**Kick-off: desktop CNC router**

Schools, hobbyists and small workshops want to engrave wood, acrylic and circuit boards on an ordinary desk. We will sell them a three-axis CNC router as a kit, 3,000 a year.

**What it must do**
- Move the cutter over at least 220 x 160 mm of work.
- Take work up to 20 mm thick, and lift the cutter at least 10 mm clear of it.
- Push with 50 N along each axis. The table must bear 50 N anywhere.
- Show no backlash in the feed drives under a normal cutting force of 15 N.
- Position in steps of 0.03 mm or finer.
- Turn standard 3.175 mm shank cutters at 8,000 rpm or more.
- Keep the cutting head up when the power goes off.

**What it must fit**
- Our stock adapter: 24 V, 120 W, 5.5 mm barrel plug. G-code comes over USB.
- A desk area of 450 x 450 mm, with all moving parts at the ends of their travel.
- A mass of 7 kg at most, so that one person can put it away.
- Indoor use, a few hours a day, among wood, plastic and glass-fibre dust. The owner brushes and greases it.

**Kit and cost**
- The customer builds it with hex keys only. Anything that needs a press, a soldering iron or a jig is done here.
- The shop price is about 250 dollars, so all parts together may cost us 110 dollars. Every 3,000 dollars of tooling adds a dollar to each first-year kit.

**Shop and suppliers**
We drill, mill, turn, saw, press, test and pack in house. Outside we use foundries, laser and sheet-metal shops, moulders, printing bureaus, extruders, panel cutters, platers, powder coaters, spring makers, board assemblers and the motion-parts catalogues.

# The design

**1. Two forces to design for**

Normal cutting gives 15 N sideways at the cutter. The brief asks for a push of 50 N along an axis. The first decides stiffness and backlash, the second strength and motor size. The cutter needs 30 mm of height above the bare table: 20 mm of work and 10 mm of clearance.

**2. Move the work, not the gantry**

A moving gantry saves desk length, but it would carry its uprights, rails, rods, two motors and the spindle: about 1.7 kg before any brackets. It would also need a screw at each foot, or a beam under the table to one in the middle. A moving bed weighs 0.8 kg and needs one central screw. Its price is length: a 180 mm bed with 180 mm of travel sweeps 360 mm, which the 450 mm desk allows. So the gantry is fixed, the bed runs fore and aft, and a carriage takes the spindle sideways and up and down.

**3. A light frame that hex keys can build**

A 5 mm steel base plate of 330 x 340 mm alone weighs 4.4 kg of the 7 kg allowed. Slotted 20 mm aluminium profile needs 2.6 m for the whole frame, about 1.2 kg, and every joint is an M5 screw in a T-nut. Fourteen catalogue brackets join it, with no dies to pay for. Two braces stiffen the gantry's feet. Their screws sit 81 mm from the corner, against 17 mm for a bracket's.

**4. Screws, because belts are too coarse and too weak**

A belt on a 20-tooth, 2 mm pitch pulley moves 40 mm a turn, or 0.2 mm for each of a stepper's 200 steps. Even with 0.28 N m, the full torque of a short NEMA 17 motor, it pulls only 280 / 6.37 = 44 N. A screw with 8 mm lead gives 0.04 mm, still too coarse. A Tr8 screw with 4 mm lead gives 0.02 mm. At 45% thread efficiency, 50 N needs 50 x 4 / (2π x 0.45) = 71 N mm. Ball screws would do it with less friction, but the cost aim rules them out.

**5. Two nuts and a spring against backlash**

Each axis has one nut screwed to a web and a second that slides between two walls. A spring pushes them apart, onto opposite thread flanks. It is 25 mm long free and 14 mm fitted; at about 2.1 N/mm that gives 23 N, above the 15 N cut. The nuts' friction also holds the head up.

**6. Round rods, sized by the gantry**

Profile rails are stiffer but cost too much. Wheels on the frame need adjusting by the customer and run in the dust. Ball bushings with wipers on hardened rods need neither.

The gantry rods lie 74 and 142 mm above the bed. A 15 N fore-and-aft cut at bed level loads the lower one with 15 x 142 / 68 = 31 N. With fixed ends, its 306 mm span bends 31 x 306³ / (192 x 200,000 x 491) = 0.05 mm. With the upper rod's bend, that makes about 0.13 mm at the cutter. Rods of 8 mm would give 2.4 times as much, so bed and gantry get 10 mm. The short vertical rods are 8 mm.

**7. Fitting the vertical stroke into the carriage**

The carriage is a C-frame 100 mm tall. Its arms take 12 and 10 mm and the spindle holder 35 mm, which leaves 43 mm of stroke. The motor stands on 16 mm spacers, so the coupling hides within the top arm. Without them it would hang about 16 mm into the stroke.

Carriage and holder carry the overhung spindle, so they are glass-filled nylon. The bearing blocks, nut housing, braces and screw supports are short or lightly loaded, and cheaper ABS is chosen. Its bearing seats stay stretched by up to 0.1 / 16 = 0.6%, so creep and crazing under grease have to be tested.

**8. A spindle within 120 W**

A mains router motor is ruled out by the adapter. A 775-size motor takes 60 W and turns at 10,000 rpm on 24 V. An ER11 chuck sits directly on its 5 mm shaft, with no belt or second set of bearings. The other 60 W is left for three steppers and the controller.

**9. Holding the work**

The bed is an extrusion of 240 x 180 x 15 mm, with four slots above for clamps and three below for its own fixings. Four steel clamps take work up to 24 mm thick: 40 mm of bolt, less 4.2 mm in the slot, 4 mm of clamp and 7.8 mm of wing nut.

**10. Making 3,000 a year**

- **Rails, uprights, bed:** 6063-T6, extruded, sawn square.
- **Plastic pieces:** injection moulded. Printing needs no tools, but costs far more per piece at this number. Bearing seats are bored afterwards: over the carriage's 58 mm seats, 0.6° of draft changes the diameter by 1.2 mm, and the press fit is 0.1 mm.
- **Motor plates, work clamps:** pierced and blanked. One plate serves both the bed and the gantry motor.
- **Couplings, spacers:** turned from bar.
- **Nut springs:** coiled from stainless wire.
- **Controller:** an assembled FR4 board behind the gantry.
- **Bought:** brackets, rod supports, rods, bushings, bearings, lead screws and nuts, motors, chuck, collet, fasteners.

**11. Assembly**

We press the bearings into the screw supports and build two units:
1. *Bed:* press in the bushings, fit the nuts and screw, bolt the blocks and nut housing below, pass the rods through and clamp their supports.
2. *Carriage:* press in the bushings, mount the vertical motor, insert the holder, press the rods in from below, fit the screws, then the spindle, solder on its capacitor, and add the chuck and the gantry rods with their supports.

The customer then:
1. slides T-nuts into the rails and bolts the base together;
2. adds uprights, gantry rails and braces;
3. sets the bed unit on the base and fits its motor and end support;
4. does the same with the carriage unit on the uprights;
5. mounts the board and plugs in the cables.

**12. Check against the brief**

- **Area 220 x 160 mm:** met. The cutter travels 246 x 180 mm, of which 240 x 174 mm lies over the bed. The stroke lies 5.5 mm off the bed's middle, so the cutter stops that far short of the front edge. Work of 220 x 160 mm leaves 10 mm of bed on each side, too little for the clamps, so it needs tape.
- **20 mm work, 10 mm clear:** met. The tip rises 34 mm above the bare bed, 14 mm above the work. Clamp bolts stand 36 mm high, so the cutter must go round them.
- **50 N along each axis:** missed. The motors have the torque: with the head's weight and the nuts' friction it takes 55 x 4 / (2π x 0.45) + 32 = 110 N mm of their 280. But thrust runs through their own bearings, which are commonly rated at about 10 N. Separate thrust bearings were given up for cost; bearing life needs testing. Before release each screw must have them after all, holding it both ways, and a coupling that passes no thrust, so that the motor carries no feed force. The model still lacks both these bearings and such couplings. Their places have to be worked out: the vertical screw has only a plain hole in the carriage's bottom arm, where a bearing may cost stroke, and the carriage stops 5 mm short of the gantry's screw support. The coupling must turn without play and fit the 21 mm hole in the top arm.
- **50 N anywhere on the table:** met by calculation. At a corner one block takes 64 N, against a static rating of about 550 N for its bushing. The 2 mm lip along the front edge, loaded at its corner, sees about 50 x 7.5 / (7.5 x 2² / 6) = 75 MPa, less than half of yield.
- **No backlash at 15 N:** not shown. The nuts meet it at 23 N, but only the motors' bearings, good for about 10 N, keep the screws from floating endways. The missing thrust bearings must be preloaded for 15 N, and their end float tested.
- **0.03 mm steps:** met, 0.02 mm.
- **8,000 rpm, 3.175 mm shank:** met by the motor's rating; speed under load to be tested.
- **Head stays up:** met by calculation. About 5 N of weight turns the screw with 5 x 4 / 2π = 3 N mm; the nuts resist with about 2 x 23 x 3.5 x 0.2 = 32 N mm.
- **Adapter and USB:** to be tested. The board is drawn without its sockets and drivers, and the total current is not yet known. Both must be drawn in, and the current added up against the adapter's 5 A.
- **450 x 450 mm:** met, 382 x 387 mm with the bed fully forward.
- **7 kg:** estimated at 6.1 kg with the clamps; to be weighed.
- **Hex keys only:** met for the build, as its screws have hex sockets; the work clamps' hex-head screws and wing nuts are turned by hand. Changing a cutter takes spanners.
- **Dust:** to be tested. Only the bushings have wipers; the screws and the board are open. Copper dust can short the board, so it needs a cover.
- **A few hours a day:** not shown. The life of the spindle's brushes and bearings and of the lead nuts has to be worked out.
- **110 dollars:** not costed; parts and tooling must be priced before release. Lead screws, catalogue brackets and supports, ABS and the shared motor plate serve it.

Other weak spots: there are no limit switches, so at the end of travel the slide meets a stop, and the motor pushes with up to about 200 N, well above the 50 N checked here, before it skips. It needs limit switches, or parts that bear 200 N. The rods' give calls for light passes. The clamps and the bed's slot lips come near yield at 1 N m on a wing nut, and a hand can turn harder. Thicker clamps and longer T-bolt heads have to be worked out, and the lips need a pull test.

design.py (build123d, millimetres) builds the pieces and their assembly, and ends with product, the parts list, where each made piece names the folder of its shop programs. Its other words: bodies: what moves as one, the first standing still; joins: how the copies of a body hold; joints: a tree, each at 0 in the pose drawn; stops: copies that meet at the end of a range; couples: gears, screws, belts and cables; cables: drawn only; order: each copy with the way it comes from, and how far; show: about six seconds of the product at work; beside: lies by the product; carries: the load of its use; yearly: how many are made in a year; spec: the ratings, loads, sizes and flows of such a product. Part 1 of 2:

FILE: design.py
"""Desktop CNC router, 2418 size. The bed runs along x, the carriage along y, the spindle along z."""
from math import radians, sqrt, tan

from build123d import *


# Frame: 20-series T-slot profile, slot 6. Slots are listed as (half width, depth).
PROFILE, PROFILE_R, PROFILE_BORE = 20, 1.5, 4.2
RAIL_SLOT = [(3.6, 0), (3.6, 0.5), (3.1, 0.5), (3.1, 1.8), (5.5, 1.8), (5.5, 3.4), (2.4, 6.5)]
SIDE_RAIL, CROSS_RAIL, UPRIGHT = 330, 300, 220
UPRIGHT_X, MIDDLE_X = -110, -106.5
END_X, SIDE_Y = (SIDE_RAIL - PROFILE) / 2, (CROSS_RAIL + PROFILE) / 2
HALF, TOP = PROFILE / 2, PROFILE + UPRIGHT
FRONT_X = UPRIGHT_X + HALF
BRACKET, BRACKET_TIP, BRACKET_LUG, BRACKET_FLOOR, BRACKET_WALL, BRACKET_BOLT = 28, 5, 4, 3, 2.2, 17
TAB_PLACES, TAB_WIDTH, TAB_HEIGHT = (7, 25.5), 5.8, 2  # the bracket's keys in the slot
BRACE, BRACE_FOOT, BRACE_TIP, BRACE_BOLT = 89, 19, 9, 81
TRUSS_PITCH, TRUSS_SIDE, TRUSS_FIRST = 17.4, 14, -38.5
M5_CLEAR, M5_SINK, M4_CLEAR, M4_SINK, M3_CLEAR = 5.5, 10.5, 4.5, 7.5, 3.4

# Mouldings
WALL, FLANGE, EDGE_R, BORE_STOCK = 3, 4, 0.8, 0.2
PRESS, ROD_PRESS = 0.1, 0.06  # interference of the bored seats, and of the rods' seats from a 5/16 inch reamer
LEAD_IN, SHOULDER, SHOULDER_REACH = 0.6, 1, 1.5  # at the two ends of a bushing's seat
DRAFT, DEEP_DRAFT, CORE_DRAFT = 1, 0.6, 2.5
SLOPE = tan(radians(DEEP_DRAFT))

# Bed: 15 x 180 profile, slot 8
BED_WIDTH, BED_LENGTH, BED_HEIGHT, BED_PITCH = 180, 240, 15, 45
BED_SLOT = [(4.2, 0), (4.2, 4.2), (6.7, 4.2), (6.7, 2), (11, 2), (11, 6.5), (7.3, 8.7), (7.3, 10.5), (4, 10.5), (2.2, 12.5)]
BED_EDGE_SLOT = [(0, 4.2), (2.3, 4.2), (2.3, 2), (7.5, 2), (7.5, 6.5), (11.5, 8.7), (11.5, 10.5), (8.5, 10.5), (8.5, 13),
                 (2.3, 13), (2.3, 10.8), (0, 10.8)]
BED_X, BED_Z, BED_TRAVEL = 16, 62, 180

# Work clamps, with M6 T-bolts for slot 8
CLAMP, CLAMP_R, CLAMP_SLOT, CLAMP_HEEL, CLAMP_PITCH = (60, 20, 4), 3, (28, 6.6), 20, 30
T_HEAD, T_BOLT_LENGTH, HEEL_SCREW_LENGTH = (15, 10, 4), 40, 25

# Guides: SK10 supports, LM10UU, LM10LUU and LM8SUU bushings (bore, outside, length)
ROD, SLIDE_ROD, ROD_CHAMFER = 10, 8, 0.3
BED_ROD_LENGTH, GANTRY_ROD_LENGTH, SLIDE_ROD_LENGTH = SIDE_RAIL, CROSS_RAIL + 2 * PROFILE, 98
BUSHING, LONG_BUSHING, SLIDE_BUSHING = (ROD, 19, 29), (ROD, 19, 55), (SLIDE_ROD, 15, 17)
BUSHING_PLAY = 0.01  # of the balls on g6 shafting
SUPPORT_FOOT, SUPPORT_BASE, SUPPORT_WIDTH, SUPPORT_THICK, SUPPORT_HEIGHT = 42, 6.5, 18, 14, 33
SUPPORT_AXIS, SUPPORT_BOLTS, SUPPORT_SLIT, PINCH_Z, PINCH_SINK = 20, 32, 1, 28.3, 4
BED_ROD_Y, BED_ROD_Z = 60, PROFILE + SUPPORT_AXIS
GANTRY_X, GANTRY_Z, GANTRY_SPAN = FRONT_X + SUPPORT_AXIS, 185, 68
GANTRY_RAIL_Z = (GANTRY_Z - GANTRY_SPAN / 2, TOP - HALF)
BLOCK_RISE, BLOCK_R, BLOCK_LENGTH = BED_Z - BED_ROD_Z, 12.5, 30
BLOCK_X = END_X - (SUPPORT_THICK + BED_TRAVEL + BLOCK_LENGTH) / 2
BLOCK_OFFSET = BED_PITCH - BLOCK_X
BLOCK_FOOT, BLOCK_BOLTS = 48, 36

# Drives: Tr8 x 4 (P2) screws, NEMA 17 faces, 688 bearings
SCREW, SCREW_ROOT, LEAD = 8, 5.8, 4
SCREW_FLAT, SCREW_FLAT_LENGTH = 2.5, 5
BED_SCREW_LENGTH, GANTRY_SCREW_LENGTH, SLIDE_SCREW_LENGTH = 320, 328, 96
NUT_FLANGE, NUT_FLATS, NUT_THICK, NUT_BODY, NUT_LENGTH, NUT_HOLES = 22, 13, 3.5, 10.2, 10, 16
NUT_SLOT, NUT_SLOT_LENGTH = 13.8, 29
NUT_KEY = NUT_FLATS + 0.4  # between the walls that keep a sprung nut from turning
NUT_WEB, NUT_PAD, PILOT, HOUSING_LENGTH, CARRIAGE_WEB_Z, HOLDER_WEB_Z = 7, 3, 2.3, 46, -10, -7
WEB_FACES = (NUT_WEB / 2, NUT_PAD - NUT_WEB / 2)
SPRING_OUTER, SPRING_WIRE, SPRING_FITTED, SPRING_FREE = 12.6, 1.1, 14, 25  # 23 N of preload
MOTOR, MOTOR_LENGTH, MOTOR_CAPS, MOTOR_HOLES, MOTOR_TAP, MOTOR_PILOT = 42, 34, (7.5, 9.5), 31, 4.5, 22
SHAFT, SHAFT_LENGTH, SHAFT_FLAT = 5, 18, 2
SOCKET_WIDTH, SOCKET_OUT, SOCKET_HEIGHT, SOCKET_Z = 16, 6, 7, -27
COUPLING, COUPLING_LENGTH, COUPLING_GAP, SET_SCREW_IN = 14, 25, 2.5, 4
COUPLING_BORES = (SHAFT + 0.03, SCREW + 0.03)  # with room for the anodising
SET_SCREW_Z = (SET_SCREW_IN, COUPLING_LENGTH - SET_SCREW_IN)  # on the flats of the shaft and of the lead screw
SMALL_SET_SCREW_Z = (2 * SET_SCREW_IN, SET_SCREW_Z[1])  # a quarter turn further round
SET_SCREW, SET_SCREW_LENGTH, SMALL_SET_SCREW_LENGTH = 4, 5, 4
PLATE, PLATE_BOLTS, PLATE_R, LOCK_WASHER = 3, 22, 3, (9, 5.4, 1.8)
AXIS_TO_SLOT = SUPPORT_AXIS + HALF
END_R, END_THICK, END_LIP, END_WINDOW, END_WINDOW_WIDTH, BEARING = 12, 16, 4, 14.5, 19, (SCREW, 16, 5)
BEARING_SEAT = BEARING[2] + LEAD_IN
SPACER, SPACER_LENGTH, SPACER_BORE = 5, 16, 3.2

# Carriage and spindle holder, measured from the gantry screw
CARRIAGE_Y, CARRIAGE_WIDTH, CARRIAGE_HEIGHT, CARRIAGE_THICK = 16, 60, 100, 25
TOP_ARM, TOP_REACH, TOP_PLATE, BOTTOM_ARM, BOTTOM_REACH = 12, 51.5, 5, 10, 41
SLIDE_OUT, SLIDE_SPAN, SLIDE_BOSS, COUPLING_HOLE = 32, 37, 6, 21
HOLDER_Z, HOLDER_HEIGHT, HOLDER_WIDTH, HOLDER_BACK, SPINDLE_OUT = 194.5, 35, 56, 12, 42.5
HOLDER_SLIT, HOLDER_RIB, EAR, EAR_OUT, CLAMP_WASHER = 2, 2, 5.5, 11, (9, 4.3, 0.8)

# 775 spindle motor and ER11 chuck, measured from the can's lower face
CAN, CAN_LENGTH, SLEEVE, CAN_Z, TERMINAL_R = 42, 67, 45, 172, 15
CHUCK_TOP, CHUCK_LENGTH, CHUCK_SCREW, SHANK, COLLET_LENGTH, CUTTER_LENGTH = -9, 37, 5, 3.175, 18, 38
EAR_Y = (HOLDER_WIDTH + EAR_OUT) / 2
FLUTES, FLUTE_R = (SLEEVE / 2 - 1.5, 6, -112.5, 270), 5  # round the motor, they thin the holder's corners

# Control board and cables
BOARD, BOARD_R, BOARD_Y, BOARD_GAP, BOARD_HOLE, BOARD_SPACER = (86, 92, 1.6), 2, 95, 5, 5.3, 12
BOARD_HOLES = (73, GANTRY_RAIL_Z[1] - GANTRY_RAIL_Z[0])
# X is the carriage, Y the bed and Z the slide
MOTOR_PLUGS, SPINDLE_PLUG = {"X": (37.5, -1), "Y": (37.5, -23.5), "Z": (37.5, 21.5)}, (-12, 39)
CABLE, MOUNT_AXIS = 3.6, 5
MOUNT, SMALL_MOUNT = (12, 3, 5.3, 7.5), (8, 2, 3.2, 6)  # width, thickness, hole, hole to cable
CARRIAGE_MOUNTS = [(x, CARRIAGE_WIDTH / 2 - 4.5) for x in (20, 45)]
HOLDER_MOUNT = (SPINDLE_OUT + (HOLDER_SLIT + EAR) / 2, EAR_Y)

UP = (Align.CENTER, Align.CENTER, Align.MIN)
DOWN = (Align.CENTER, Align.CENTER, Align.MAX)
SIDES = (-1, 1)


def slot_outline(half):
    """A symmetric outline that hangs below y = 0."""
    return [(-w, -d) for w, d in half] + [(w, -d) for w, d in reversed(half)]


def radial(turn, z, radius):
    """A place beside the z axis that looks outward."""
    return Rot(0, 0, turn) * Plane.YZ.offset(radius).location * Pos(0, z)


# Profiles

def rail_section():
    with BuildSketch() as section:
        RectangleRounded(PROFILE, PROFILE, PROFILE_R)
        Circle(PROFILE_BORE / 2, mode=Mode.SUBTRACT)
        with PolarLocations(HALF, 4):
            Polygon(*slot_outline(RAIL_SLOT), rotation=-90, align=None, mode=Mode.SUBTRACT)
    return section.sketch


def make_rail(length):
    with BuildPart() as rail:
        extrude(rail_section(), length / 2, both=True)
    return rail.part


def make_side_rail():
    return make_rail(SIDE_RAIL)


def make_cross_rail():
    return make_rail(CROSS_RAIL)


def make_upright():
    return make_rail(UPRIGHT)


def bed_section():
    with BuildSketch() as section:
        Rectangle(BED_WIDTH, BED_HEIGHT)
        for count, turn in ((4, 0), (3, 180)):
            with Locations(Rot(0, 0, turn) * Pos(0, BED_HEIGHT / 2)), GridLocations(BED_PITCH, 0, count, 1):
                Polygon(*slot_outline(BED_SLOT), align=None, mode=Mode.SUBTRACT)
        for side in (-1, 1):
            corners = [(side * (BED_WIDTH / 2 - x), BED_HEIGHT / 2 - d) for x, d in BED_EDGE_SLOT]
            Polygon(*corners[::side], align=None, mode=Mode.SUBTRACT)
    return section.sketch


def make_bed():
    with BuildPart() as bed:
        extrude(bed_section(), BED_LENGTH / 2, both=True)
    return bed.part


# Mouldings; the mould opens along z

def drafted(outline, start, end, angle):
    """The outline extruded from z = start to z = end, narrowing on the way."""
    neutral = Plane((0, 0, start), z_dir=(0, 0, end - start))
    prisms = extrude(Pos(0, 0, start) * outline.sketch, abs(end - start), dir=neutral.z_dir, mode=Mode.PRIVATE).solids()
    return [prism.draft(prism.faces().sort_by(Axis.Z)[1:-1], neutral, angle) for prism in prisms]


def body(outline, length, radius=EDGE_R):
    """Drafted both ways from a parting line at z = 0, and rounded at both faces."""
    with BuildPart() as solid:
        add(drafted(outline, 0, length / 2, DEEP_DRAFT) + drafted(outline, 0, -length / 2, DEEP_DRAFT))
        if radius:
            fillet([edge for end in (0, -1) for edge in solid.edges().group_by(Axis.Z)[end]], radius)
    return solid.part


def cores(outline, length, upper=0, lower=0):
    """Drafted inward from both faces of a body, to z = upper and z = lower."""
    return drafted(outline, length / 2, upper, DEEP_DRAFT) + drafted(outline, -length / 2, lower, DEEP_DRAFT)


def seat_core(seat, length):
    """The core of a bushing's seat in a body of that length: a lead-in at the top, stock for boring, and a shoulder at the bottom."""
    r, top, floor, hole = seat / 2 - BORE_STOCK, length / 2, SHOULDER - length / 2, seat / 2 - SHOULDER_REACH
    with BuildPart() as core:
        with BuildSketch(Plane.XZ):
            Polygon((0, top), (0, -top), (hole, -top), (hole, floor), (r - SLOPE * (length - SHOULDER - LEAD_IN), floor),
                    (r, top - LEAD_IN), (r + LEAD_IN, top), align=None)
        revolve(axis=Axis.Z)
    return core.part


def brace_holes():
    with BuildPart() as holes, Locations(Plane.YZ * Pos(BRACE_BOLT, 0, FLANGE), Plane.ZX * Pos(0, BRACE_BOLT, FLANGE)):
        Cylinder(M5_SINK / 2, BRACE / 3, align=UP)
        Cylinder(M5_CLEAR / 2, FLANGE + 1, align=DOWN)
    return holes.part


def make_brace():
    """The legs lie along x and y."""
    heel, middle = BRACE - BRACE_FOOT, (2 * BRACE - BRACE_FOOT + BRACE_TIP) / sqrt(8)
    with BuildSketch() as outline:
        Polygon((heel, 0), (BRACE, 0), (BRACE, BRACE_TIP), (BRACE_TIP, BRACE), (0, BRACE), (0, heel), align=None)
    with BuildSketch() as truss:
        with Locations([Rot(0, 0, -45) * Pos(TRUSS_FIRST + k * TRUSS_PITCH / 2, middle) * Rot(0, 0, 180 * (k + 1)) for k in range(10)]):
            Triangle(a=TRUSS_SIDE, b=TRUSS_SIDE, c=TRUSS_SIDE, align=Align.CENTER)
        Rectangle(heel + 2, heel + 2, align=Align.MIN, mode=Mode.INTERSECT)
        with Locations((6.5, heel - 0.5)):
            RegularPolygon(2.8, 3, rotation=45)
        fillet(truss.vertices(), 0.6)
    with BuildSketch() as hollows:  # cored from the far side
        low, high, slope = heel + 3.5, BRACE - 2.5, BRACE + BRACE_TIP - FLANGE
        Polygon((FLANGE - 0.2, low), (slope - low, low), (slope - high, high), (FLANGE - 0.2, high), align=None)
        fillet(hollows.vertices(), 1)
        mirror(about=Plane((0, 0, 0), z_dir=(1, -1, 0)))
    with BuildPart() as brace:
        add(body(outline, PROFILE))
        add(drafted(hollows, -HALF, HALF - WALL, DEEP_DRAFT), mode=Mode.SUBTRACT)
        add(cores(truss, PROFILE), mode=Mode.SUBTRACT)
        add(brace_holes(), mode=Mode.SUBTRACT)
    return brace.part


def block_body(width, nose, length):
    """A round-nosed body with a foot that bolts under the bed. A slide forms the sole, so it is flat."""
    with BuildSketch() as outline:
        with Locations((0, width / 2 - nose)):
            Circle(width / 2)
            Rectangle(width, BLOCK_RISE + nose - width / 2, align=(Align.CENTER, Align.MIN))
        with Locations((0, BLOCK_RISE)):
            Rectangle(BLOCK_FOOT, 2 * FLANGE)
    with BuildPart() as block:
        add(body(outline, length))
        split(bisect_by=Plane.ZX.offset(BLOCK_RISE), keep=Keep.BOTTOM)
    return block.part


def block_bolts(offset):
    return [Plane.ZX.offset(BLOCK_RISE) * Pos(offset, side * BLOCK_BOLTS / 2) for side in SIDES]


def block_holes(offset):
    with BuildPart() as holes, Locations(block_bolts(offset)):
        Cylinder(M5_CLEAR / 2, 2 * FLANGE + 1)
    return holes.part


def block_moulding():
    with BuildSketch() as hollows:
        with Locations((0, BLOCK_RISE - FLANGE)):
            Rectangle(2 * (BLOCK_R - WALL), BLOCK_R, align=(Align.CENTER, Align.MAX))
        Circle(BLOCK_R, mode=Mode.SUBTRACT)
        fillet(hollows.vertices(), 0.8)
    with BuildPart() as block:
        add(block_body(2 * BLOCK_R, BLOCK_R, BLOCK_LENGTH))
        add(cores(hollows, BLOCK_LENGTH), mode=Mode.SUBTRACT)
        add([seat_core(BUSHING[1], BLOCK_LENGTH), block_holes(BLOCK_OFFSET)], mode=Mode.SUBTRACT)
    return block.part


def make_bearing_block():
    with BuildPart() as block:
        add(block_moulding())
        with Locations((0, 0, BLOCK_LENGTH / 2)):
            Hole((BUSHING[1] - PRESS) / 2, BLOCK_LENGTH - SHOULDER)
    return block.part


def nut_pad():
    """The rib under a web, on which a lead nut's flange is screwed."""
    with BuildPart() as pad, Locations((0, 0, -NUT_WEB / 2)):
        Box(5.8, NUT_FLANGE, NUT_PAD + 1, align=UP)
    return pad.part


def nut_holes():
    with BuildSketch() as bore:
        Circle(NUT_BODY / 2 + 0.15)
    with BuildPart() as holes:
        add(cores(bore, NUT_WEB))
        with GridLocations(0, NUT_HOLES, 1, 2):
            Cylinder(PILOT / 2, NUT_WEB)
    return holes.part


def housing_slot(width):
    with BuildSketch() as slot:
        with Locations((0, BLOCK_RISE - FLANGE + 0.5)):
            Rectangle(width, BLOCK_RISE - FLANGE + 0.5, align=(Align.CENTER, Align.MAX))
        fillet(slot.vertices().group_by(Axis.Y)[-1], 1.5)
        SlotOverall(NUT_SLOT_LENGTH, width, rotation=90)
    return slot


def make_nut_housing():
    """The upper slot keys the sprung nut, the lower one takes the fixed nut."""
    with BuildPart() as housing:
        add(block_body(NUT_SLOT + 2 * WALL, NUT_SLOT_LENGTH / 2 + WALL, HOUSING_LENGTH))
        for width, mouth, floor in zip((NUT_KEY, NUT_SLOT), (HOUSING_LENGTH / 2, -HOUSING_LENGTH / 2), WEB_FACES):
            add(drafted(housing_slot(width), mouth, floor, DEEP_DRAFT), mode=Mode.SUBTRACT)
        add(nut_pad())
        add([nut_holes(), block_holes(0)], mode=Mode.SUBTRACT)
    return housing.part


def end_moulding(lip):
    """The screw runs along z; the rail lies on z = FLANGE, on the -x side."""
    with BuildSketch() as window:
        Rectangle(END_WINDOW, END_WINDOW_WIDTH, align=(Align.MAX, Align.CENTER))
        Circle(END_R - 0.8, mode=Mode.SUBTRACT)
        fillet(window.vertices(), 0.6)
    with BuildSketch() as seat:
        Circle(BEARING[1] / 2 - BORE_STOCK)
    with BuildSketch() as ribs, PolarLocations(BEARING[1] / 2, 6):  # the bearing's shoulder
        Rectangle(2.8, 1.8)
    with BuildSketch() as holes:
        Circle(SCREW / 2 + 0.6)
        with Locations((-AXIS_TO_SLOT, 0)):
            Circle(M5_CLEAR / 2 + 0.1)
    with BuildPart() as support:
        for back, height in ((AXIS_TO_SLOT + HALF + lip, 0), (SUPPORT_AXIS - 0.5, END_THICK)):
            with BuildSketch(mode=Mode.PRIVATE) as outline:
                Circle(END_R)
                Rectangle(back, 2 * END_R, align=(Align.MAX, Align.CENTER))
            add(drafted(outline, FLANGE, height, DRAFT))
        if lip:
            with BuildSketch(mode=Mode.PRIVATE) as hook, Locations((-AXIS_TO_SLOT - HALF - lip, 0)):
                Rectangle(lip - 0.3, 2 * END_R, align=(Align.MIN, Align.CENTER))
            add(drafted(hook, FLANGE, FLANGE + lip, DRAFT))
        fillet([edge for end in (0, -1) for edge in support.edges().group_by(Axis.Z)[end]], EDGE_R)
        add(drafted(window, END_THICK, FLANGE, DEEP_DRAFT) + drafted(seat, END_THICK, FLANGE, DEEP_DRAFT), mode=Mode.SUBTRACT)
        add(drafted(window, FLANGE, 0, -DRAFT) + drafted(holes, 0, FLANGE, DRAFT), mode=Mode.SUBTRACT)
        chamfer(support.faces().sort_by(Axis.Z)[-1].inner_wires().sort_by(Axis.X)[-1].edges(), LEAD_IN)
        add(drafted(ribs, FLANGE, END_THICK - BEARING_SEAT, DRAFT))
    return support.part


def make_screw_support(lip):
    with BuildPart() as support:
        add(end_moulding(lip))
        with Locations((0, 0, END_THICK)):
            Hole((BEARING[1] - PRESS) / 2, BEARING_SEAT)
    return support.part


def make_gantry_screw_support():
    return make_screw_support(END_LIP)


def make_bed_screw_support():
    return make_screw_support(0)


def arm_cores(side):
    """The holes and the pocket that reach into the carriage from the top (1) or the bottom (-1)."""
    face, t = Plane.ZX.offset(side * CARRIAGE_HEIGHT / 2), CARRIAGE_THICK / 2 - WALL
    with BuildSketch() as pocket:
        RectangleRounded(CARRIAGE_WIDTH - 2 * WALL, 2 * t, 2)
    with BuildSketch() as slots, Locations((0, SLIDE_OUT)), GridLocations(CARRIAGE_WIDTH - 2 * WALL - 2, 0, 2, 1):
        SlotOverall(SLIDE_ROD, 2.4, rotation=90)
    with BuildSketch() as bores, Locations((0, SLIDE_OUT)):
        Circle(COUPLING_HOLE / 2 if side > 0 else SCREW / 2 + 0.7)
        with GridLocations(SLIDE_SPAN, 0, 2, 1):
            Circle(SLIDE_ROD / 2 - BORE_STOCK)
    with BuildSketch() as tray:
        with Locations((0, t + WALL)):
            Rectangle(CARRIAGE_WIDTH - 2 * WALL, BOTTOM_REACH - t - 2 * WALL, align=(Align.CENTER, Align.MIN))
        with Locations((0, SLIDE_OUT)), GridLocations(SLIDE_SPAN / 2, 0, 3, 1):
            Circle(SLIDE_BOSS + 0.8, mode=Mode.SUBTRACT)
        fillet(tray.vertices(), 0.8)
    with BuildPart() as hollows:
        add(face * drafted(pocket, 0, -side * TOP_ARM, DRAFT)[0])
        with Locations((0, side * GANTRY_SPAN / 2, 0)):
            Cylinder(CARRIAGE_THICK / 2, CARRIAGE_WIDTH, mode=Mode.SUBTRACT)
        if side > 0:
            with Locations(face * Pos(0, SLIDE_OUT)), GridLocations(MOTOR_HOLES, MOTOR_HOLES, 2, 2):
                Cylinder(M3_CLEAR / 2, 2 * TOP_PLATE + 2)
            with Locations([face * Pos(-y, x) for x, y in CARRIAGE_MOUNTS]):
                Cylinder(PILOT / 2, 2 * TOP_PLATE + 2)
        outline, depth = (slots, WALL - TOP_ARM) if side > 0 else (tray, BOTTOM_ARM - WALL)
        add([face * core for core in drafted(outline, 0, depth, DRAFT) + drafted(bores, 0, -side * (TOP_ARM + 0.5), DEEP_DRAFT)])
    return hollows.part

def far_cores():
    # They hollow the carriage's back and top arm from the far side
    w, h, t = CARRIAGE_WIDTH / 2, CARRIAGE_HEIGHT / 2, CARRIAGE_THICK / 2
    with BuildSketch() as hollows:
        Rectangle(2 * (t - WALL), GANTRY_SPAN)
        with GridLocations(0, GANTRY_SPAN, 1, 2):
            Circle(t - 0.5, mode=Mode.SUBTRACT)
        SlotOverall(NUT_SLOT_LENGTH + 3, 2 * (t - WALL) + 0.2, rotation=90, mode=Mode.SUBTRACT)
        for start, end in ((t, SLIDE_OUT - SLIDE_BOSS), (SLIDE_OUT + SLIDE_BOSS, TOP_REACH + WALL)):
            with Locations((start, h - TOP_PLATE)):
                Rectangle(end - start, TOP_ARM - 2, align=(Align.MIN, Align.MAX))
        fillet(hollows.vertices(), 1)
    return drafted(hollows, -w, w - WALL, DEEP_DRAFT)

def carriage_seat_cores():
    return [place * seat_core(LONG_BUSHING[1], CARRIAGE_WIDTH) for place in GridLocations(0, GANTRY_SPAN, 1, 2)]


def carriage_moulding():
    """The gantry screw runs along z, the arms reach toward +x, and y is up."""
    w, h, t = CARRIAGE_WIDTH / 2, CARRIAGE_HEIGHT / 2, CARRIAGE_THICK / 2
    with BuildSketch() as outline:
        Polygon((-t, -h), (BOTTOM_REACH, -h), (BOTTOM_REACH, BOTTOM_ARM - h), (t, BOTTOM_ARM - h),
                (t, h - TOP_ARM), (TOP_REACH, h - TOP_ARM), (TOP_REACH, h), (-t, h), align=None)
    with BuildSketch() as slot:  # keys the flats of the sprung lead nut
        SlotOverall(NUT_SLOT_LENGTH, NUT_SLOT, rotation=90)
    with BuildSketch() as nut_room:  # takes the fixed nut and the coupling
        RectangleRounded(2 * (t - WALL), NUT_SLOT_LENGTH + 10, 1)
    with BuildPart() as carriage:
        add(body(outline, 2 * w))
        add(carriage_seat_cores() + drafted(slot, w, CARRIAGE_WEB_Z + WEB_FACES[0], DEEP_DRAFT), mode=Mode.SUBTRACT)
        add(far_cores() + drafted(nut_room, -w, CARRIAGE_WEB_Z + WEB_FACES[1], DEEP_DRAFT), mode=Mode.SUBTRACT)
        with Locations((0, 0, CARRIAGE_WEB_Z)):
            add(nut_pad())
            add(nut_holes(), mode=Mode.SUBTRACT)
        add([arm_cores(side) for side in SIDES], mode=Mode.SUBTRACT)
    return carriage.part


def make_carriage():
    with BuildPart() as carriage:
        add(carriage_moulding())
        with Locations((0, 0, CARRIAGE_WIDTH / 2)), GridLocations(0, GANTRY_SPAN, 1, 2):
            Hole((LONG_BUSHING[1] - PRESS) / 2, CARRIAGE_WIDTH - SHOULDER)
        # The slide rods are pressed in from below, and can be driven out again
        with Locations(Plane.XZ * Pos(SLIDE_OUT, 0, CARRIAGE_HEIGHT / 2)), GridLocations(0, SLIDE_SPAN, 1, 2):
            CounterSinkHole((SLIDE_ROD - ROD_PRESS) / 2, SLIDE_ROD / 2 + LEAD_IN, counter_sink_angle=90)
    return carriage.part


def clamp_hole():
    with BuildPart() as hole, Locations(Plane.YZ.offset(SPINDLE_OUT) * Pos(EAR_Y, 0)):
        Cylinder(M4_CLEAR / 2, HOLDER_SLIT + 2 * EAR + 1)
    return hole.part


def holder_cores():
    """Those from above (the pockets, the bushing seats) and those from below.

    Two ribs run from the back to the motor's ring: they stiffen the holder, and key the flats of the lead nuts along their whole length.
    """
    with BuildSketch() as hollows:
        Rectangle(SPINDLE_OUT, HOLDER_WIDTH - 2 * WALL, align=(Align.MIN, Align.CENTER))
        Rectangle(3 * HOLDER_BACK, SLIDE_SPAN - 6)
        Rectangle(2 * SPINDLE_OUT, NUT_KEY + 2 * HOLDER_RIB, mode=Mode.SUBTRACT)
        Rectangle(SPINDLE_OUT, NUT_KEY)
        with Locations((SPINDLE_OUT, 0)):
            Circle(SLEEVE / 2 + WALL, mode=Mode.SUBTRACT)
            with PolarLocations(*FLUTES):
                Circle(FLUTE_R + 2.5, mode=Mode.SUBTRACT)
        with GridLocations(0, SLIDE_SPAN, 1, 2):
            Circle(SLIDE_BUSHING[1] / 2 + 2.5, mode=Mode.SUBTRACT)
        fillet(hollows.vertices(), 0.8)
    upper, lower = (drafted(hollows, side * HOLDER_HEIGHT / 2, HOLDER_WEB_Z + z, DEEP_DRAFT) for side, z in zip((1, -1), WEB_FACES))
    return upper + [place * seat_core(SLIDE_BUSHING[1], HOLDER_HEIGHT) for place in GridLocations(0, SLIDE_SPAN, 1, 2)], lower


def holder_moulding():
    """The slide screw runs along z, the spindle stands on the +x side."""
    w = HOLDER_WIDTH / 2
    with BuildSketch() as outline, Locations((SPINDLE_OUT, 0)):
        RegularPolygon(w, 8, major_radius=False, rotation=22.5)
        Rectangle(SPINDLE_OUT + HOLDER_BACK, 2 * w, align=(Align.MAX, Align.CENTER))
        chamfer(outline.vertices().group_by(Axis.X)[0], WALL)
        Rectangle(HOLDER_SLIT + 2 * EAR, w + EAR_OUT, align=(Align.CENTER, Align.MIN))  # clamp ears
    with BuildSketch() as bore, Locations((SPINDLE_OUT, 0)):
        Circle(SLEEVE / 2 - BORE_STOCK)
        Rectangle(HOLDER_SLIT, 2 * w, align=(Align.CENTER, Align.MIN))
        with PolarLocations(*FLUTES):
            Circle(FLUTE_R)
    upper, lower = holder_cores()
    with BuildPart() as holder:
        add(body(outline, HOLDER_HEIGHT, radius=0))
        add([*cores(bore, HOLDER_HEIGHT), *upper, *lower, clamp_hole()], mode=Mode.SUBTRACT)
        with Locations(Pos(0, 0, HOLDER_WEB_Z) * Rot(0, 0, 90)):
            add(nut_pad())
            add(nut_holes(), mode=Mode.SUBTRACT)
        with Locations((*HOLDER_MOUNT, HOLDER_HEIGHT / 2)):
            Hole(PILOT / 2, 9)
    return holder.part


def make_spindle_holder():
    with BuildPart() as holder:
        add(holder_moulding())
        with Locations((SPINDLE_OUT, 0)):
            Hole(SLEEVE / 2)
        with Locations((0, 0, HOLDER_HEIGHT / 2)), GridLocations(0, SLIDE_SPAN, 1, 2):
            Hole((SLIDE_BUSHING[1] - PRESS) / 2, HOLDER_HEIGHT - SHOULDER)
    return holder.part


# Stamped, turned and coiled pieces

def make_motor_plate():
    with BuildPart() as plate:
        with BuildSketch():
            with Locations((MOTOR / 2, 0)):
                RectangleRounded(MOTOR / 2 + AXIS_TO_SLOT + HALF, MOTOR, PLATE_R, align=(Align.MAX, Align.CENTER))
            Circle(MOTOR_PILOT / 2 + 0.25, mode=Mode.SUBTRACT)
            with GridLocations(MOTOR_HOLES, MOTOR_HOLES, 2, 2):  # NEMA 17
                Circle(M3_CLEAR / 2, mode=Mode.SUBTRACT)
            with Locations((-AXIS_TO_SLOT, 0)), GridLocations(0, PLATE_BOLTS, 1, 2):
                Circle(M5_CLEAR / 2, mode=Mode.SUBTRACT)
        extrude(amount=PLATE)
    return plate.part


def make_work_clamp():
    """The nose points to -x; the T-bolt passes through the slot, and the heel stands on its screw."""
    with BuildPart() as clamp:
        with BuildSketch():
            RectangleRounded(*CLAMP[:2], CLAMP_R)
            with Locations((CLAMP_SLOT[0] / 2 - CLAMP_HEEL, 0)):
                SlotOverall(*CLAMP_SLOT, mode=Mode.SUBTRACT)
            with Locations((CLAMP_HEEL, 0)):
                Circle(3, mode=Mode.SUBTRACT)  # M6
        extrude(amount=CLAMP[2])
    return clamp.part


def make_coupling():
    """The motor shaft enters at z = 0, the lead screw at the top; each takes two set screws at right angles."""
    with BuildPart() as coupling:
        Cylinder(COUPLING / 2, COUPLING_LENGTH, align=UP)
        chamfer(coupling.edges().filter_by(GeomType.CIRCLE), 0.5)
        with Locations((0, 0, COUPLING_LENGTH)):
            CounterBoreHole(COUPLING_BORES[0] / 2, COUPLING_BORES[1] / 2, COUPLING_LENGTH + COUPLING_GAP - SHAFT_LENGTH)
        with Locations([radial(turn, z, COUPLING / 2) for turn, places in ((0, SET_SCREW_Z), (-90, SMALL_SET_SCREW_Z)) for z in places]):
            Hole(SET_SCREW / 2, COUPLING / 2)  # M4
    return coupling.part


def make_tube(outer, bore, length):
    with BuildPart() as tube:
        Cylinder(outer / 2, length, align=UP)
        Hole(bore / 2)
    return tube.part


def make_motor_spacer():
    return make_tube(SPACER, SPACER_BORE, SPACER_LENGTH)


def make_nut_spring():
    return make_tube(SPRING_OUTER, SPRING_OUTER - 2 * SPRING_WIRE, SPRING_FITTED)


def make_control_board():
    with BuildPart() as board:
        with BuildSketch():
            RectangleRounded(*BOARD[:2], BOARD_R)
            with GridLocations(*BOARD_HOLES, 2, 2):
                Circle(BOARD_HOLE / 2, mode=Mode.SUBTRACT)
        extrude(amount=BOARD[2])
    return board.part


# Bought parts

def make_rod(diameter, length):
    with BuildPart() as rod:
        Cylinder(diameter / 2, length)
        chamfer(rod.edges().filter_by(GeomType.CIRCLE), ROD_CHAMFER)
    return rod.part


def make_bed_rod():
    return make_rod(ROD, BED_ROD_LENGTH)


def make_gantry_rod():
    return make_rod(ROD, GANTRY_ROD_LENGTH)


def make_slide_rod():
    return make_rod(SLIDE_ROD, SLIDE_ROD_LENGTH)


def make_corner_bracket():
    """The 2028 die casting; it stands on its corner, the legs rising at 45 degrees."""
    leg, tip, floor = BRACKET / sqrt(2), BRACKET_TIP / sqrt(2), BRACKET_FLOOR * sqrt(2)
    half = [(BRACKET, 0), (BRACKET, BRACKET_TIP), (BRACKET - BRACKET_LUG, BRACKET_TIP)]
    with BuildSketch() as outside:
        Rectangle(3 * leg, PROFILE)
    with BuildSketch() as inside:
        Rectangle(3 * leg, PROFILE - 2 * BRACKET_WALL)
    with BuildSketch() as slots, GridLocations((BRACKET_BOLT - BRACKET_FLOOR / 2) * sqrt(2), 0, 2, 1):
        RectangleRounded(7, M5_CLEAR + 0.8, 2.5)
    with BuildPart() as hollow:
        add(drafted(inside, leg + tip, 0, CORE_DRAFT))
        with BuildSketch(Plane.XZ) as vee:
            Polygon((0, floor), (BRACKET, floor + BRACKET), (-BRACKET, floor + BRACKET), align=None)
            fillet(vee.vertices().sort_by(Axis.Y)[0], 2)
        extrude(amount=HALF, both=True, mode=Mode.INTERSECT)
        fillet(hollow.edges().filter_by_position(Axis.Z, 0, leg), 1)
    with BuildPart() as bracket:
        add(drafted(outside, leg, 0, DRAFT) + drafted(outside, leg, leg + tip, CORE_DRAFT))
        with BuildSketch(Plane.XZ):
            Polygon((0, 0), *half, *[(v, u) for u, v in reversed(half)], rotation=45, align=None)
        extrude(amount=PROFILE, both=True, mode=Mode.INTERSECT)
        for along in TAB_PLACES:
            x, z, size = (along + TAB_HEIGHT) / sqrt(2), (along - TAB_HEIGHT) / sqrt(2), 1.5 * TAB_HEIGHT
            with BuildSketch(mode=Mode.PRIVATE) as tabs, GridLocations(2 * x - size, 0, 2, 1):
                Rectangle(size, TAB_WIDTH)
            add(drafted(tabs, z + size, z, CORE_DRAFT))
        add(hollow, mode=Mode.SUBTRACT)
        add(drafted(slots, leg, 0, CORE_DRAFT), mode=Mode.SUBTRACT)
    return bracket.part


def make_rod_support():
    """SK10: foot on z = 0, rod along y."""
    with BuildPart() as support:
        with BuildSketch(Plane.XZ) as outline:
            Rectangle(SUPPORT_FOOT, SUPPORT_BASE, align=(Align.CENTER, Align.MIN))
            Rectangle(SUPPORT_WIDTH, SUPPORT_HEIGHT, align=(Align.CENTER, Align.MIN))
            chamfer(outline.vertices().group_by(Axis.Y)[-1], 0.8)
            with Locations((0, SUPPORT_AXIS)):
                Circle(ROD / 2, mode=Mode.SUBTRACT)
                Rectangle(SUPPORT_SLIT, SUPPORT_HEIGHT, align=(Align.CENTER, Align.MIN), mode=Mode.SUBTRACT)
        extrude(amount=SUPPORT_THICK / 2, both=True)
        with GridLocations(SUPPORT_BOLTS, 0, 2, 1):
            Hole(M5_CLEAR / 2)
        with Locations(Plane.YZ.offset(SUPPORT_WIDTH / 2) * Pos(0, PINCH_Z)):
            CounterBoreHole(M4_CLEAR / 2, M4_SINK / 2, PINCH_SINK, SUPPORT_WIDTH / 2)
            Hole(2)  # M4
    return support.part


def make_screw(d, length, head, height, key):
    with BuildPart() as screw:
        Cylinder(head / 2, height, align=UP)
        chamfer(screw.edges().sort_by(Axis.Z)[-1], height / 10)
        Cylinder(d / 2, length, align=DOWN)
        with BuildSketch(Plane.XY.offset(height)):
            RegularPolygon(key / 2, 6, major_radius=False)
        extrude(amount=-0.55 * height, mode=Mode.SUBTRACT)
    return screw.part


def make_cap_screw(d, length):
    head, key = {3: (5.5, 2.5), 4: (7, 3), 5: (8.5, 4)}[d]
    return make_screw(d, length, head, d, key)


def make_button_screw():
    """ISO 7380 M3 x 6."""
    with BuildPart() as screw:
        with BuildSketch(Plane.XZ):
            with BuildLine():
                Polyline((1.2, 1.65), (0, 1.65), (0, -6), (1.5, -6), (1.5, 0), (2.85, 0), (2.85, 0.25))
                RadiusArc((2.85, 0.25), (1.2, 1.65), -3)
            make_face()
        revolve(axis=Axis.Z)
        with BuildSketch(Plane.XY.offset(1.65)):
            RegularPolygon(1, 6, major_radius=False)
        extrude(amount=-1, mode=Mode.SUBTRACT)
    return screw.part


def make_heel_screw():
    with BuildPart() as screw:
        with BuildSketch():
            RegularPolygon(5, 6, major_radius=False)
        extrude(amount=4)
        Cylinder(3, HEEL_SCREW_LENGTH, align=DOWN)
    return screw.part


def make_t_bolt():
    with BuildPart() as bolt:
        Box(*T_HEAD, align=DOWN)
        Cylinder(3, T_BOLT_LENGTH, align=UP)
    return bolt.part


def make_wing_nut():
    with BuildPart() as nut:
        Cone(6, 4.8, 7.8, align=UP)
        with BuildSketch(Plane.XZ):
            Polygon((4, 1.5), (11.5, 7.5), (15, 13.8), (10.2, 15.6), (4, 7.8), align=None)
            mirror(about=Plane.YZ)
        extrude(amount=1.2, both=True)
        Hole(3)  # M6
    return nut.part


def make_set_screw(d, length):
    with BuildPart() as screw:
        Cylinder(d / 2, length, align=DOWN)
        chamfer(screw.edges().sort_by(Axis.Z)[0], 0.12 * d)
        with BuildSketch():
            RegularPolygon(d / 4, 6, major_radius=False)
        extrude(amount=-0.39 * d, mode=Mode.SUBTRACT)
    return screw.part


def make_clamp_nut():
    with BuildPart() as nut:
        with BuildSketch():
            RegularPolygon(3.5, 6, major_radius=False)
        extrude(amount=3.2)
        Cone(3.5, 2.8, 5, align=UP)  # holds the nylon insert
        Hole(2)
    return nut.part


def make_cable_mount(width, thick, hole, reach):
    """A screw-on saddle with its tie drawn tight; the cable runs along x, beside the screw."""
    with BuildPart() as mount:
        with BuildSketch(), Locations((0, reach / 2 - 1)):
            RectangleRounded(width, reach + width - 2, 1.5)
        extrude(amount=thick)
        Hole(hole / 2)
        with Locations(Plane.YZ * Pos(reach, MOUNT_AXIS)):
            Cylinder(MOUNT_AXIS - 1.9, 2.5)
            Hole(CABLE / 2)
    return mount.part


def make_t_nut(half, length):
    """Lies under the face z = 0, in a slot along x."""
    with BuildPart() as nut:
        with BuildSketch(Plane.YZ):
            Polygon(*slot_outline(half), align=None)
        extrude(amount=length / 2, both=True)
        Hole(2.5)  # M5
    return nut.part


def make_bushing(bore, outside, length):
    with BuildPart() as bushing:
        add(make_tube(outside, bore + BUSHING_PLAY, length))
        with Locations((0, 0, length), Rot(180, 0, 0)):
            Hole(outside / 2 - 1, 0.5)  # the wipers lie behind the shell's rim
    return bushing.part


def make_lead_screw(length):
    """Two starts, right hand: one lead is cut, and its faces are repeated along the screw. A sunk flat takes the set screw."""
    with BuildPart() as groove:
        with BuildLine() as path:
            Helix(LEAD, LEAD, SCREW / 2)
        with BuildSketch(Plane.XZ):
            Polygon((SCREW_ROOT / 2, -0.34), (SCREW / 2 + 0.2, -0.69), (SCREW / 2 + 0.2, 0.69), (SCREW_ROOT / 2, 0.34), align=None)
        sweep(path=path.line, is_frenet=True)
    with BuildPart() as turn:
        Cylinder(SCREW / 2, LEAD, align=UP, rotation=(0, 0, 90))
        for z in range(-LEAD - 1, LEAD, LEAD // 2):
            add(Pos(0, 0, z) * groove.part, mode=Mode.SUBTRACT)
    bottom, *flanks, top = turn.faces().sort_by(Axis.Z)
    with BuildPart() as screw:
        add(Solid(Shell([bottom, *[Pos(0, 0, z) * face for z in range(0, length, LEAD) for face in flanks], Pos(0, 0, length - LEAD) * top])))
        with Locations(radial(0, COUPLING_GAP + SET_SCREW_Z[1] - SHAFT_LENGTH, SCREW_FLAT)):
            Box(SCREW, SCREW_FLAT_LENGTH, SCREW, align=UP, mode=Mode.SUBTRACT)
    return screw.part


def make_lead_nut():
    """The flange bears on z = 0, the body points to -z."""
    with BuildPart() as nut:
        with BuildSketch():
            Circle(NUT_FLANGE / 2)
            SlotOverall(NUT_FLANGE + 2, NUT_FLATS, rotation=90, mode=Mode.INTERSECT)
            with GridLocations(0, NUT_HOLES, 1, 2):
                Circle(M3_CLEAR / 2, mode=Mode.SUBTRACT)
        extrude(amount=NUT_THICK)
        Cylinder(NUT_BODY / 2, NUT_LENGTH, align=DOWN)
        Cylinder(SCREW / 2, 3 * NUT_LENGTH, mode=Mode.SUBTRACT)
    return nut.part


def make_stepper():
    """The face lies on z = 0, the shaft points up, the socket looks along +x."""
    front, rear = MOTOR_CAPS
    with BuildPart() as motor:
        for z, length, size, corner in ((0, front, MOTOR, 3), (-front, MOTOR_LENGTH - front - rear, MOTOR - 0.6, 6), (rear - MOTOR_LENGTH, rear, MOTOR, 3)):
            with BuildSketch(Plane.XY.offset(z)) as section:
                Rectangle(size, size)
                chamfer(section.vertices(), corner)
            extrude(amount=-length)
        Cylinder(MOTOR_PILOT / 2, 2, align=UP)
        with Locations((MOTOR / 2, 0, SOCKET_Z - SOCKET_HEIGHT / 2)):
            Box(SOCKET_OUT - 2, SOCKET_WIDTH, 3, align=(Align.MIN, Align.CENTER, Align.MAX))
        with GridLocations(MOTOR_HOLES, MOTOR_HOLES, 2, 2):
            Hole(1.5, MOTOR_TAP)  # M3
        with Locations(Pos(0, 0, -MOTOR_LENGTH) * Rot(180, 0, 0)), GridLocations(MOTOR_HOLES, MOTOR_HOLES, 2, 2):
            Hole(2.9, 1)
        with Locations((0, 0, 2)):
            Hole(SHAFT / 2 + 0.03)
    return motor.part


def make_stepper_socket():
    with BuildPart() as socket:
        with Locations(Plane.YZ.offset(MOTOR / 2) * Pos(0, SOCKET_Z)):
            Box(SOCKET_WIDTH, SOCKET_HEIGHT, SOCKET_OUT, align=UP)
        with BuildSketch(Plane.YZ.offset(MOTOR / 2 + SOCKET_OUT)), Locations((0, SOCKET_Z)):
            Rectangle(SOCKET_WIDTH - 2, SOCKET_HEIGHT - 2.5)
        extrude(amount=1 - SOCKET_OUT, mode=Mode.SUBTRACT)
    return socket.part


def make_stepper_shaft():
    with BuildPart() as shaft:
        with Locations((0, 0, SHAFT_LENGTH)):
            Cylinder(SHAFT / 2, SHAFT_LENGTH + MOTOR_LENGTH - 1, align=DOWN)
        with Locations((SHAFT_FLAT, 0, 3)):
            Box(SHAFT, SHAFT, SHAFT_LENGTH, align=(Align.MIN, Align.CENTER, Align.MIN), mode=Mode.SUBTRACT)
    return shaft.part


def make_spindle_motor():
    with BuildPart() as motor:
        Cylinder(CAN / 2, CAN_LENGTH, align=UP)
        fillet(motor.edges().sort_by(Axis.Z)[0], 2)
        with Locations((0, 0, 3.5)):
            Cylinder(SLEEVE / 2, HOLDER_HEIGHT, align=UP)  # flux sleeve
        Cylinder(8.75, 4.5, align=DOWN)
        with GridLocations(29, 0, 2, 1):
            Hole(2, 4)  # M4
        with Locations((0, 0, CAN_LENGTH)):
            Cylinder(7, 3, align=UP)
            Cone(7, 3.5, 5.5, align=UP)
            with PolarLocations(13, 6):
                Hole(2, 2)
            with PolarLocations(CAN / 2, 4, 10):
                Box(2, 3, 2, mode=Mode.SUBTRACT)  # the rim is staked over the end cap
            with PolarLocations(CAN / 2, 2, 45):
                Box(4, 9, 5, mode=Mode.SUBTRACT)  # the brush carrier's notches
        with BuildSketch(Plane.XZ), Locations((0, CAN_LENGTH - 17.5)), GridLocations(33, 0, 2, 1):
            RectangleRounded(19, 8, 2)  # fan windows
        extrude(amount=CAN, both=True, mode=Mode.SUBTRACT)
        with Locations((0, 0, CAN_LENGTH - 18)):
            Cylinder(CAN / 2 - 4, 5)  # fan
        with Locations((0, 0, CAN_LENGTH + 6)):
            Hole(SHAFT / 2 + 0.03)
    return motor.part


def make_spindle_terminal():
    with BuildPart() as terminal:
        with BuildSketch(Plane.XZ):
            Rectangle(3, 4, align=(Align.CENTER, Align.MIN))
            with Locations((0, 6)):
                SlotOverall(7, 4, rotation=90)
                SlotOverall(4, 1.6, rotation=90, mode=Mode.SUBTRACT)
        extrude(amount=0.3, both=True)
    return terminal.part


def make_spindle_capacitor():
    """Keeps the brushes' noise off the leads. The disc lies on the motor's end cap, and a leg is soldered along each tag."""
    disc, thick, wire, reach = 7, 2.5, 0.6, TERMINAL_R + 0.65
    with BuildPart() as capacitor:
        with BuildLine(Plane.XY.offset(thick / 2)) as legs:
            FilletPolyline((1.5, -reach), (-disc, -reach), (-2 * disc, 0), (-disc, reach), (1.5, reach), radius=2)
        with BuildSketch(Plane(legs.line @ 0, z_dir=legs.line % 0)):
            Circle(wire / 2)
        sweep()
        with Locations((-2 * disc, 0)):
            Cylinder(disc / 2, thick, align=UP)
    return capacitor.part


def make_spindle_shaft():
    with BuildPart() as shaft:
        with Locations((0, 0, -21.5)):
            Cylinder(SHAFT / 2, CAN_LENGTH + 31, align=UP)
    return shaft.part

def make_chuck():
    """ER11 extension for a 5 mm shaft, hanging from z = 0."""
    with BuildPart() as chuck:
        with BuildSketch(Plane.XZ):
            Polygon((2.5, 0), (2.5, -14), (0, -14), (0, -22), (3.6, -22), (3.6, -23.5), (5.5, -CHUCK_LENGTH), (7, -CHUCK_LENGTH),
                    (7, -25), (6.7, -25), (6.7, -19.5), (7.5, -19.5), (7.5, 0), align=None)
        revolve(axis=Axis.Z)
        with Locations((0, 0, -12.5)), GridLocations(16, 0, 2, 1):
            Box(3, 10, 7, mode=Mode.SUBTRACT)  # spanner flats
        with Locations((0, 0, -CHUCK_SCREW)):
            Cylinder(2, 16, rotation=(0, 90, 0), mode=Mode.SUBTRACT)  # M4
    return chuck.part

def make_collet():
    """ER11, with its gauge line on z = 0."""
    with BuildPart() as collet:
        with BuildSketch(Plane.XZ):
            Polygon((SHANK / 2 - 0.02, 13.5), (SHANK / 2 - 0.02, 13.5 - COLLET_LENGTH), (4, 13.5 - COLLET_LENGTH), (5.5, -2), (5.5, 0), (3.6, 13.5), align=None)
        revolve(axis=Axis.Z)
        with Locations((0, 0, 10)), PolarLocations(0, 3, angular_range=180):
            Box(12, 0.3, COLLET_LENGTH, align=DOWN, mode=Mode.SUBTRACT)
    return collet.part


def make_collet_nut():
    """ER11 A, M14 x 0.75."""
    with BuildPart() as nut:
        with BuildSketch(Plane.XZ):
            Polygon((7, 8), (7, -2), (5.5, -2), (4, -4.5), (8.5, -4.5), (9.5, -3.5), (9.5, 7.5), (9, 8), align=None)
        revolve(axis=Axis.Z)
        with Locations((0, 0, 2)), PolarLocations(9.5, 6):
            Box(2, 10, 7, align=DOWN, mode=Mode.SUBTRACT)
    return nut.part


def make_cutter():
    """A 20 degree engraving point, ground to half its thickness; the tip is on z = 0."""
    point = (SHANK - 0.1) / 2 / tan(radians(10))
    with BuildPart() as cutter:
        with BuildSketch(Plane.XZ):
            Polygon((0, 0), (0.05, 0), (SHANK / 2, point), (SHANK / 2, CUTTER_LENGTH), (0, CUTTER_LENGTH), align=None)
        revolve(axis=Axis.Z)
        Box(SHANK, SHANK, 14, align=(Align.MIN, Align.CENTER, Align.MIN), mode=Mode.SUBTRACT)
    return cutter.part


# Places

X, Y, Z = Vector(1, 0, 0), Vector(0, 1, 0), Vector(0, 0, 1)


def frame(origin, x, z):
    return Plane(origin, x_dir=x, z_dir=z).location


def lift(places, height):
    return [place * Pos(0, 0, height) for place in places]


def leg_bolts(corners, reach):
    return [corner * leg for corner in corners for leg in (Pos(reach, 0, 0), Pos(0, 0, reach) * Rot(0, 90, 0))]


side_rails = [frame((0, s * SIDE_Y, HALF), Y, X) for s in SIDES]
cross_rails = [frame((x, 0, HALF), X, Y) for x in (-END_X, END_X, MIDDLE_X)] + [frame((UPRIGHT_X, 0, z), X, Y) for z in GANTRY_RAIL_Z]
uprights = [Pos(UPRIGHT_X, s * SIDE_Y, PROFILE + UPRIGHT / 2) for s in SIDES]

# A corner has one leg along its x and one along its z.
base_corners = [frame((x + way * HALF, s * CROSS_RAIL / 2, HALF), way * X, -s * Y)
                for x, way in ((-END_X, 1), (END_X, -1), (MIDDLE_X, 1)) for s in SIDES]
foot_corners = [frame((UPRIGHT_X + way * HALF, s * SIDE_Y, PROFILE), way * X, Z) for way in (1, -1) for s in SIDES]
gantry_corners = [frame((UPRIGHT_X, s * CROSS_RAIL / 2, z + way * HALF), -s * Y, way * Z)
                  for z, way in zip(GANTRY_RAIL_Z, (1, -1)) for s in SIDES]
corners, brace_corners = base_corners + foot_corners + gantry_corners, foot_corners[:2]

supports = [frame((end * END_X, s * BED_ROD_Y, PROFILE), -Y, Z) for end in SIDES for s in SIDES]
supports += [frame((FRONT_X, s * SIDE_Y, GANTRY_Z + level * GANTRY_SPAN / 2), level * Z, X) for s in SIDES for level in SIDES]

bed_axis = frame((BED_X, 0, BED_ROD_Z), Y, X)
blocks = [bed_axis * Pos(s * BED_ROD_Y, 0, end * BLOCK_X) * Rot(0, 90 - end * 90, 0) for s in SIDES for end in SIDES]
carriage_place = frame((GANTRY_X, CARRIAGE_Y, GANTRY_Z), X, -Y)
SLIDE_X, CARRIAGE_TOP = GANTRY_X + SLIDE_OUT, GANTRY_Z + CARRIAGE_HEIGHT / 2
holder_place = Pos(SLIDE_X, CARRIAGE_Y, HOLDER_Z)
spindle_place = Pos(SLIDE_X + SPINDLE_OUT, CARRIAGE_Y, CAN_Z)
chuck_place = spindle_place * Pos(0, 0, CHUCK_TOP) * Rot(0, 0, -45)
collet_place = chuck_place * Pos(0, 0, -CHUCK_LENGTH)
ears = [holder_place * frame((SPINDLE_OUT + s * (HOLDER_SLIT / 2 + EAR), EAR_Y, 0), Z, s * X) for s in SIDES]
clamp_nut_place, clamp_screw_place = lift(ears, CLAMP_WASHER[2])
end_cap = spindle_place * Pos(0, 0, CAN_LENGTH) * Rot(0, 0, -45)
terminals = [end_cap * Rot(0, 0, turn) * Pos(0, TERMINAL_R) for turn in (0, 180)]
board_place = frame((UPRIGHT_X - HALF, BOARD_Y, sum(GANTRY_RAIL_Z) / 2), -Y, -X)
# The work clamps lie beside the frame until there is work on the bed
clamps = [frame((k * CLAMP_PITCH, SIDE_Y + CLAMP[0] - HALF, T_HEAD[2]), Y, Z) for k in range(-1, 3)]
t_bolts = [clamp * Pos(-HALF, 0, 0) for clamp in clamps]

# Bed, gantry and slide drives: z runs from the motor's face along its screw.
drives = [frame((-SIDE_RAIL / 2 - PLATE, 0, BED_ROD_Z), Z, X),
          frame((GANTRY_X, SIDE_Y + HALF + PLATE, GANTRY_Z), X, -Y),
          frame((SLIDE_X, CARRIAGE_Y, CARRIAGE_TOP - SLOPE * MOTOR_HOLES / 2 + SPACER_LENGTH), X, -Z)]
steppers = [drive * Rot(0, 0, turn) for drive, turn in zip(drives, (0, 180, 180))]
ends = [frame((SIDE_RAIL / 2 + FLANGE, 0, BED_ROD_Z), Z, -X), frame((GANTRY_X, -SIDE_Y - HALF - FLANGE, GANTRY_Z), X, Y)]
motor_holes = [[drive * hole for hole in GridLocations(MOTOR_HOLES, MOTOR_HOLES, 2, 2)] for drive in drives]
set_screws = [drive * radial(0, COUPLING_GAP + z, tip + SET_SCREW_LENGTH) for z, tip in zip(SET_SCREW_Z, (SHAFT_FLAT, SCREW_FLAT)) for drive in drives]
small_set_screws = [drive * radial(-90, COUPLING_GAP + z, d / 2 + SMALL_SET_SCREW_LENGTH) for z, d in zip(SMALL_SET_SCREW_Z, (SHAFT, SCREW)) for drive in drives]
set_screws += [chuck_place * radial(turn, -CHUCK_SCREW, SHAFT / 2 + SET_SCREW_LENGTH) for turn in (180, 0)]
webs = [bed_axis, carriage_place * Pos(0, 0, CARRIAGE_WEB_Z), holder_place * Pos(0, 0, HOLDER_WEB_Z) * Rot(0, 0, 90)]
fixed_nuts = [web * Rot(180, 0, 0) * Pos(0, 0, NUT_WEB / 2) for web in webs]
springs = lift(webs, NUT_WEB / 2)
small_mounts = [frame((GANTRY_X + x, CARRIAGE_Y + y, CARRIAGE_TOP - SLOPE * y), X, Z) for x, y in CARRIAGE_MOUNTS]
small_mounts += [holder_place * Pos(*HOLDER_MOUNT, HOLDER_HEIGHT / 2)]
mounts = [frame((UPRIGHT_X - HALF, y, z), way, -X) for y, z, way in ((-25, TOP - HALF, Y), (32, TOP - HALF, -Y), (SIDE_Y, 95, -Z))]

# A bolt lies on a rail's face, with z out of the face and x along the slot.
bracket_bolts, brace_bolts = leg_bolts(corners, BRACKET_BOLT), leg_bolts(brace_corners, BRACE_BOLT)
support_bolts = [support * Pos(s * SUPPORT_BOLTS / 2, 0, 0) for support in supports for s in SIDES]
plate_bolts = [drive * frame((-AXIS_TO_SLOT, s * PLATE_BOLTS / 2, PLATE), Y, -Z) for drive in drives[:2] for s in SIDES]
end_bolts = [end * frame((-AXIS_TO_SLOT, 0, FLANGE), Y, -Z) for end in ends]
board_bolts = [board_place * hole for hole in GridLocations(*BOARD_HOLES, 2, 2)]
bed_bolts = [place * frame(bolt.position, X, -Y) for place, offset in [(block, BLOCK_OFFSET) for block in blocks] + [(bed_axis, 0)]
             for bolt in block_bolts(offset)]
frame_bolts = bracket_bolts + support_bolts + brace_bolts + plate_bolts + end_bolts + board_bolts + mounts
short_screws, lock_washers = lift(mounts, MOUNT[1]), lift(plate_bolts, PLATE)
washers = lift(bracket_bolts, BRACKET_FLOOR) + lift(brace_bolts + end_bolts + bed_bolts, FLANGE)
middle_screws = lift(bracket_bolts, BRACKET_FLOOR + 1) + lift(brace_bolts + end_bolts, FLANGE + 1) + lift(lock_washers, LOCK_WASHER[2])
long_screws = lift(support_bolts, SUPPORT_BASE) + lift(bed_bolts, FLANGE + 1) + lift(board_bolts, BOARD_GAP + BOARD[2])
pinch_screws = [support * Plane.YZ.offset(SUPPORT_WIDTH / 2 - PINCH_SINK).location * Pos(0, PINCH_Z) for support in supports]
spacer_screws = [hole * Pos(0, 0, SPACER_LENGTH + TOP_PLATE + SLOPE * ((CARRIAGE_WIDTH - MOTOR_HOLES) / 2 + CARRIAGE_Y - hole.position.Y))
                 for hole in motor_holes[2]]
nut_screws = [nut * Pos(0, s * NUT_HOLES / 2, NUT_THICK) for nut in fixed_nuts for s in SIDES]
mount_screws = lift(small_mounts, SMALL_MOUNT[1])


def copies(shape, places):
    return [place * shape for place in places]


if __name__ == "__main__":
    assembly = Compound(children=[
        *copies(make_side_rail(), side_rails),  # Side rail
        *copies(make_cross_rail(), cross_rails),  # Cross rail
        *copies(make_upright(), uprights),  # Upright
        *copies(make_corner_bracket(), [corner * Rot(0, 45, 0) for corner in corners]),  # Corner bracket
        *copies(make_brace(), [corner * Rot(90, 0, 0) for corner in brace_corners]),  # Brace
        *copies(make_rod_support(), supports),  # Rod support
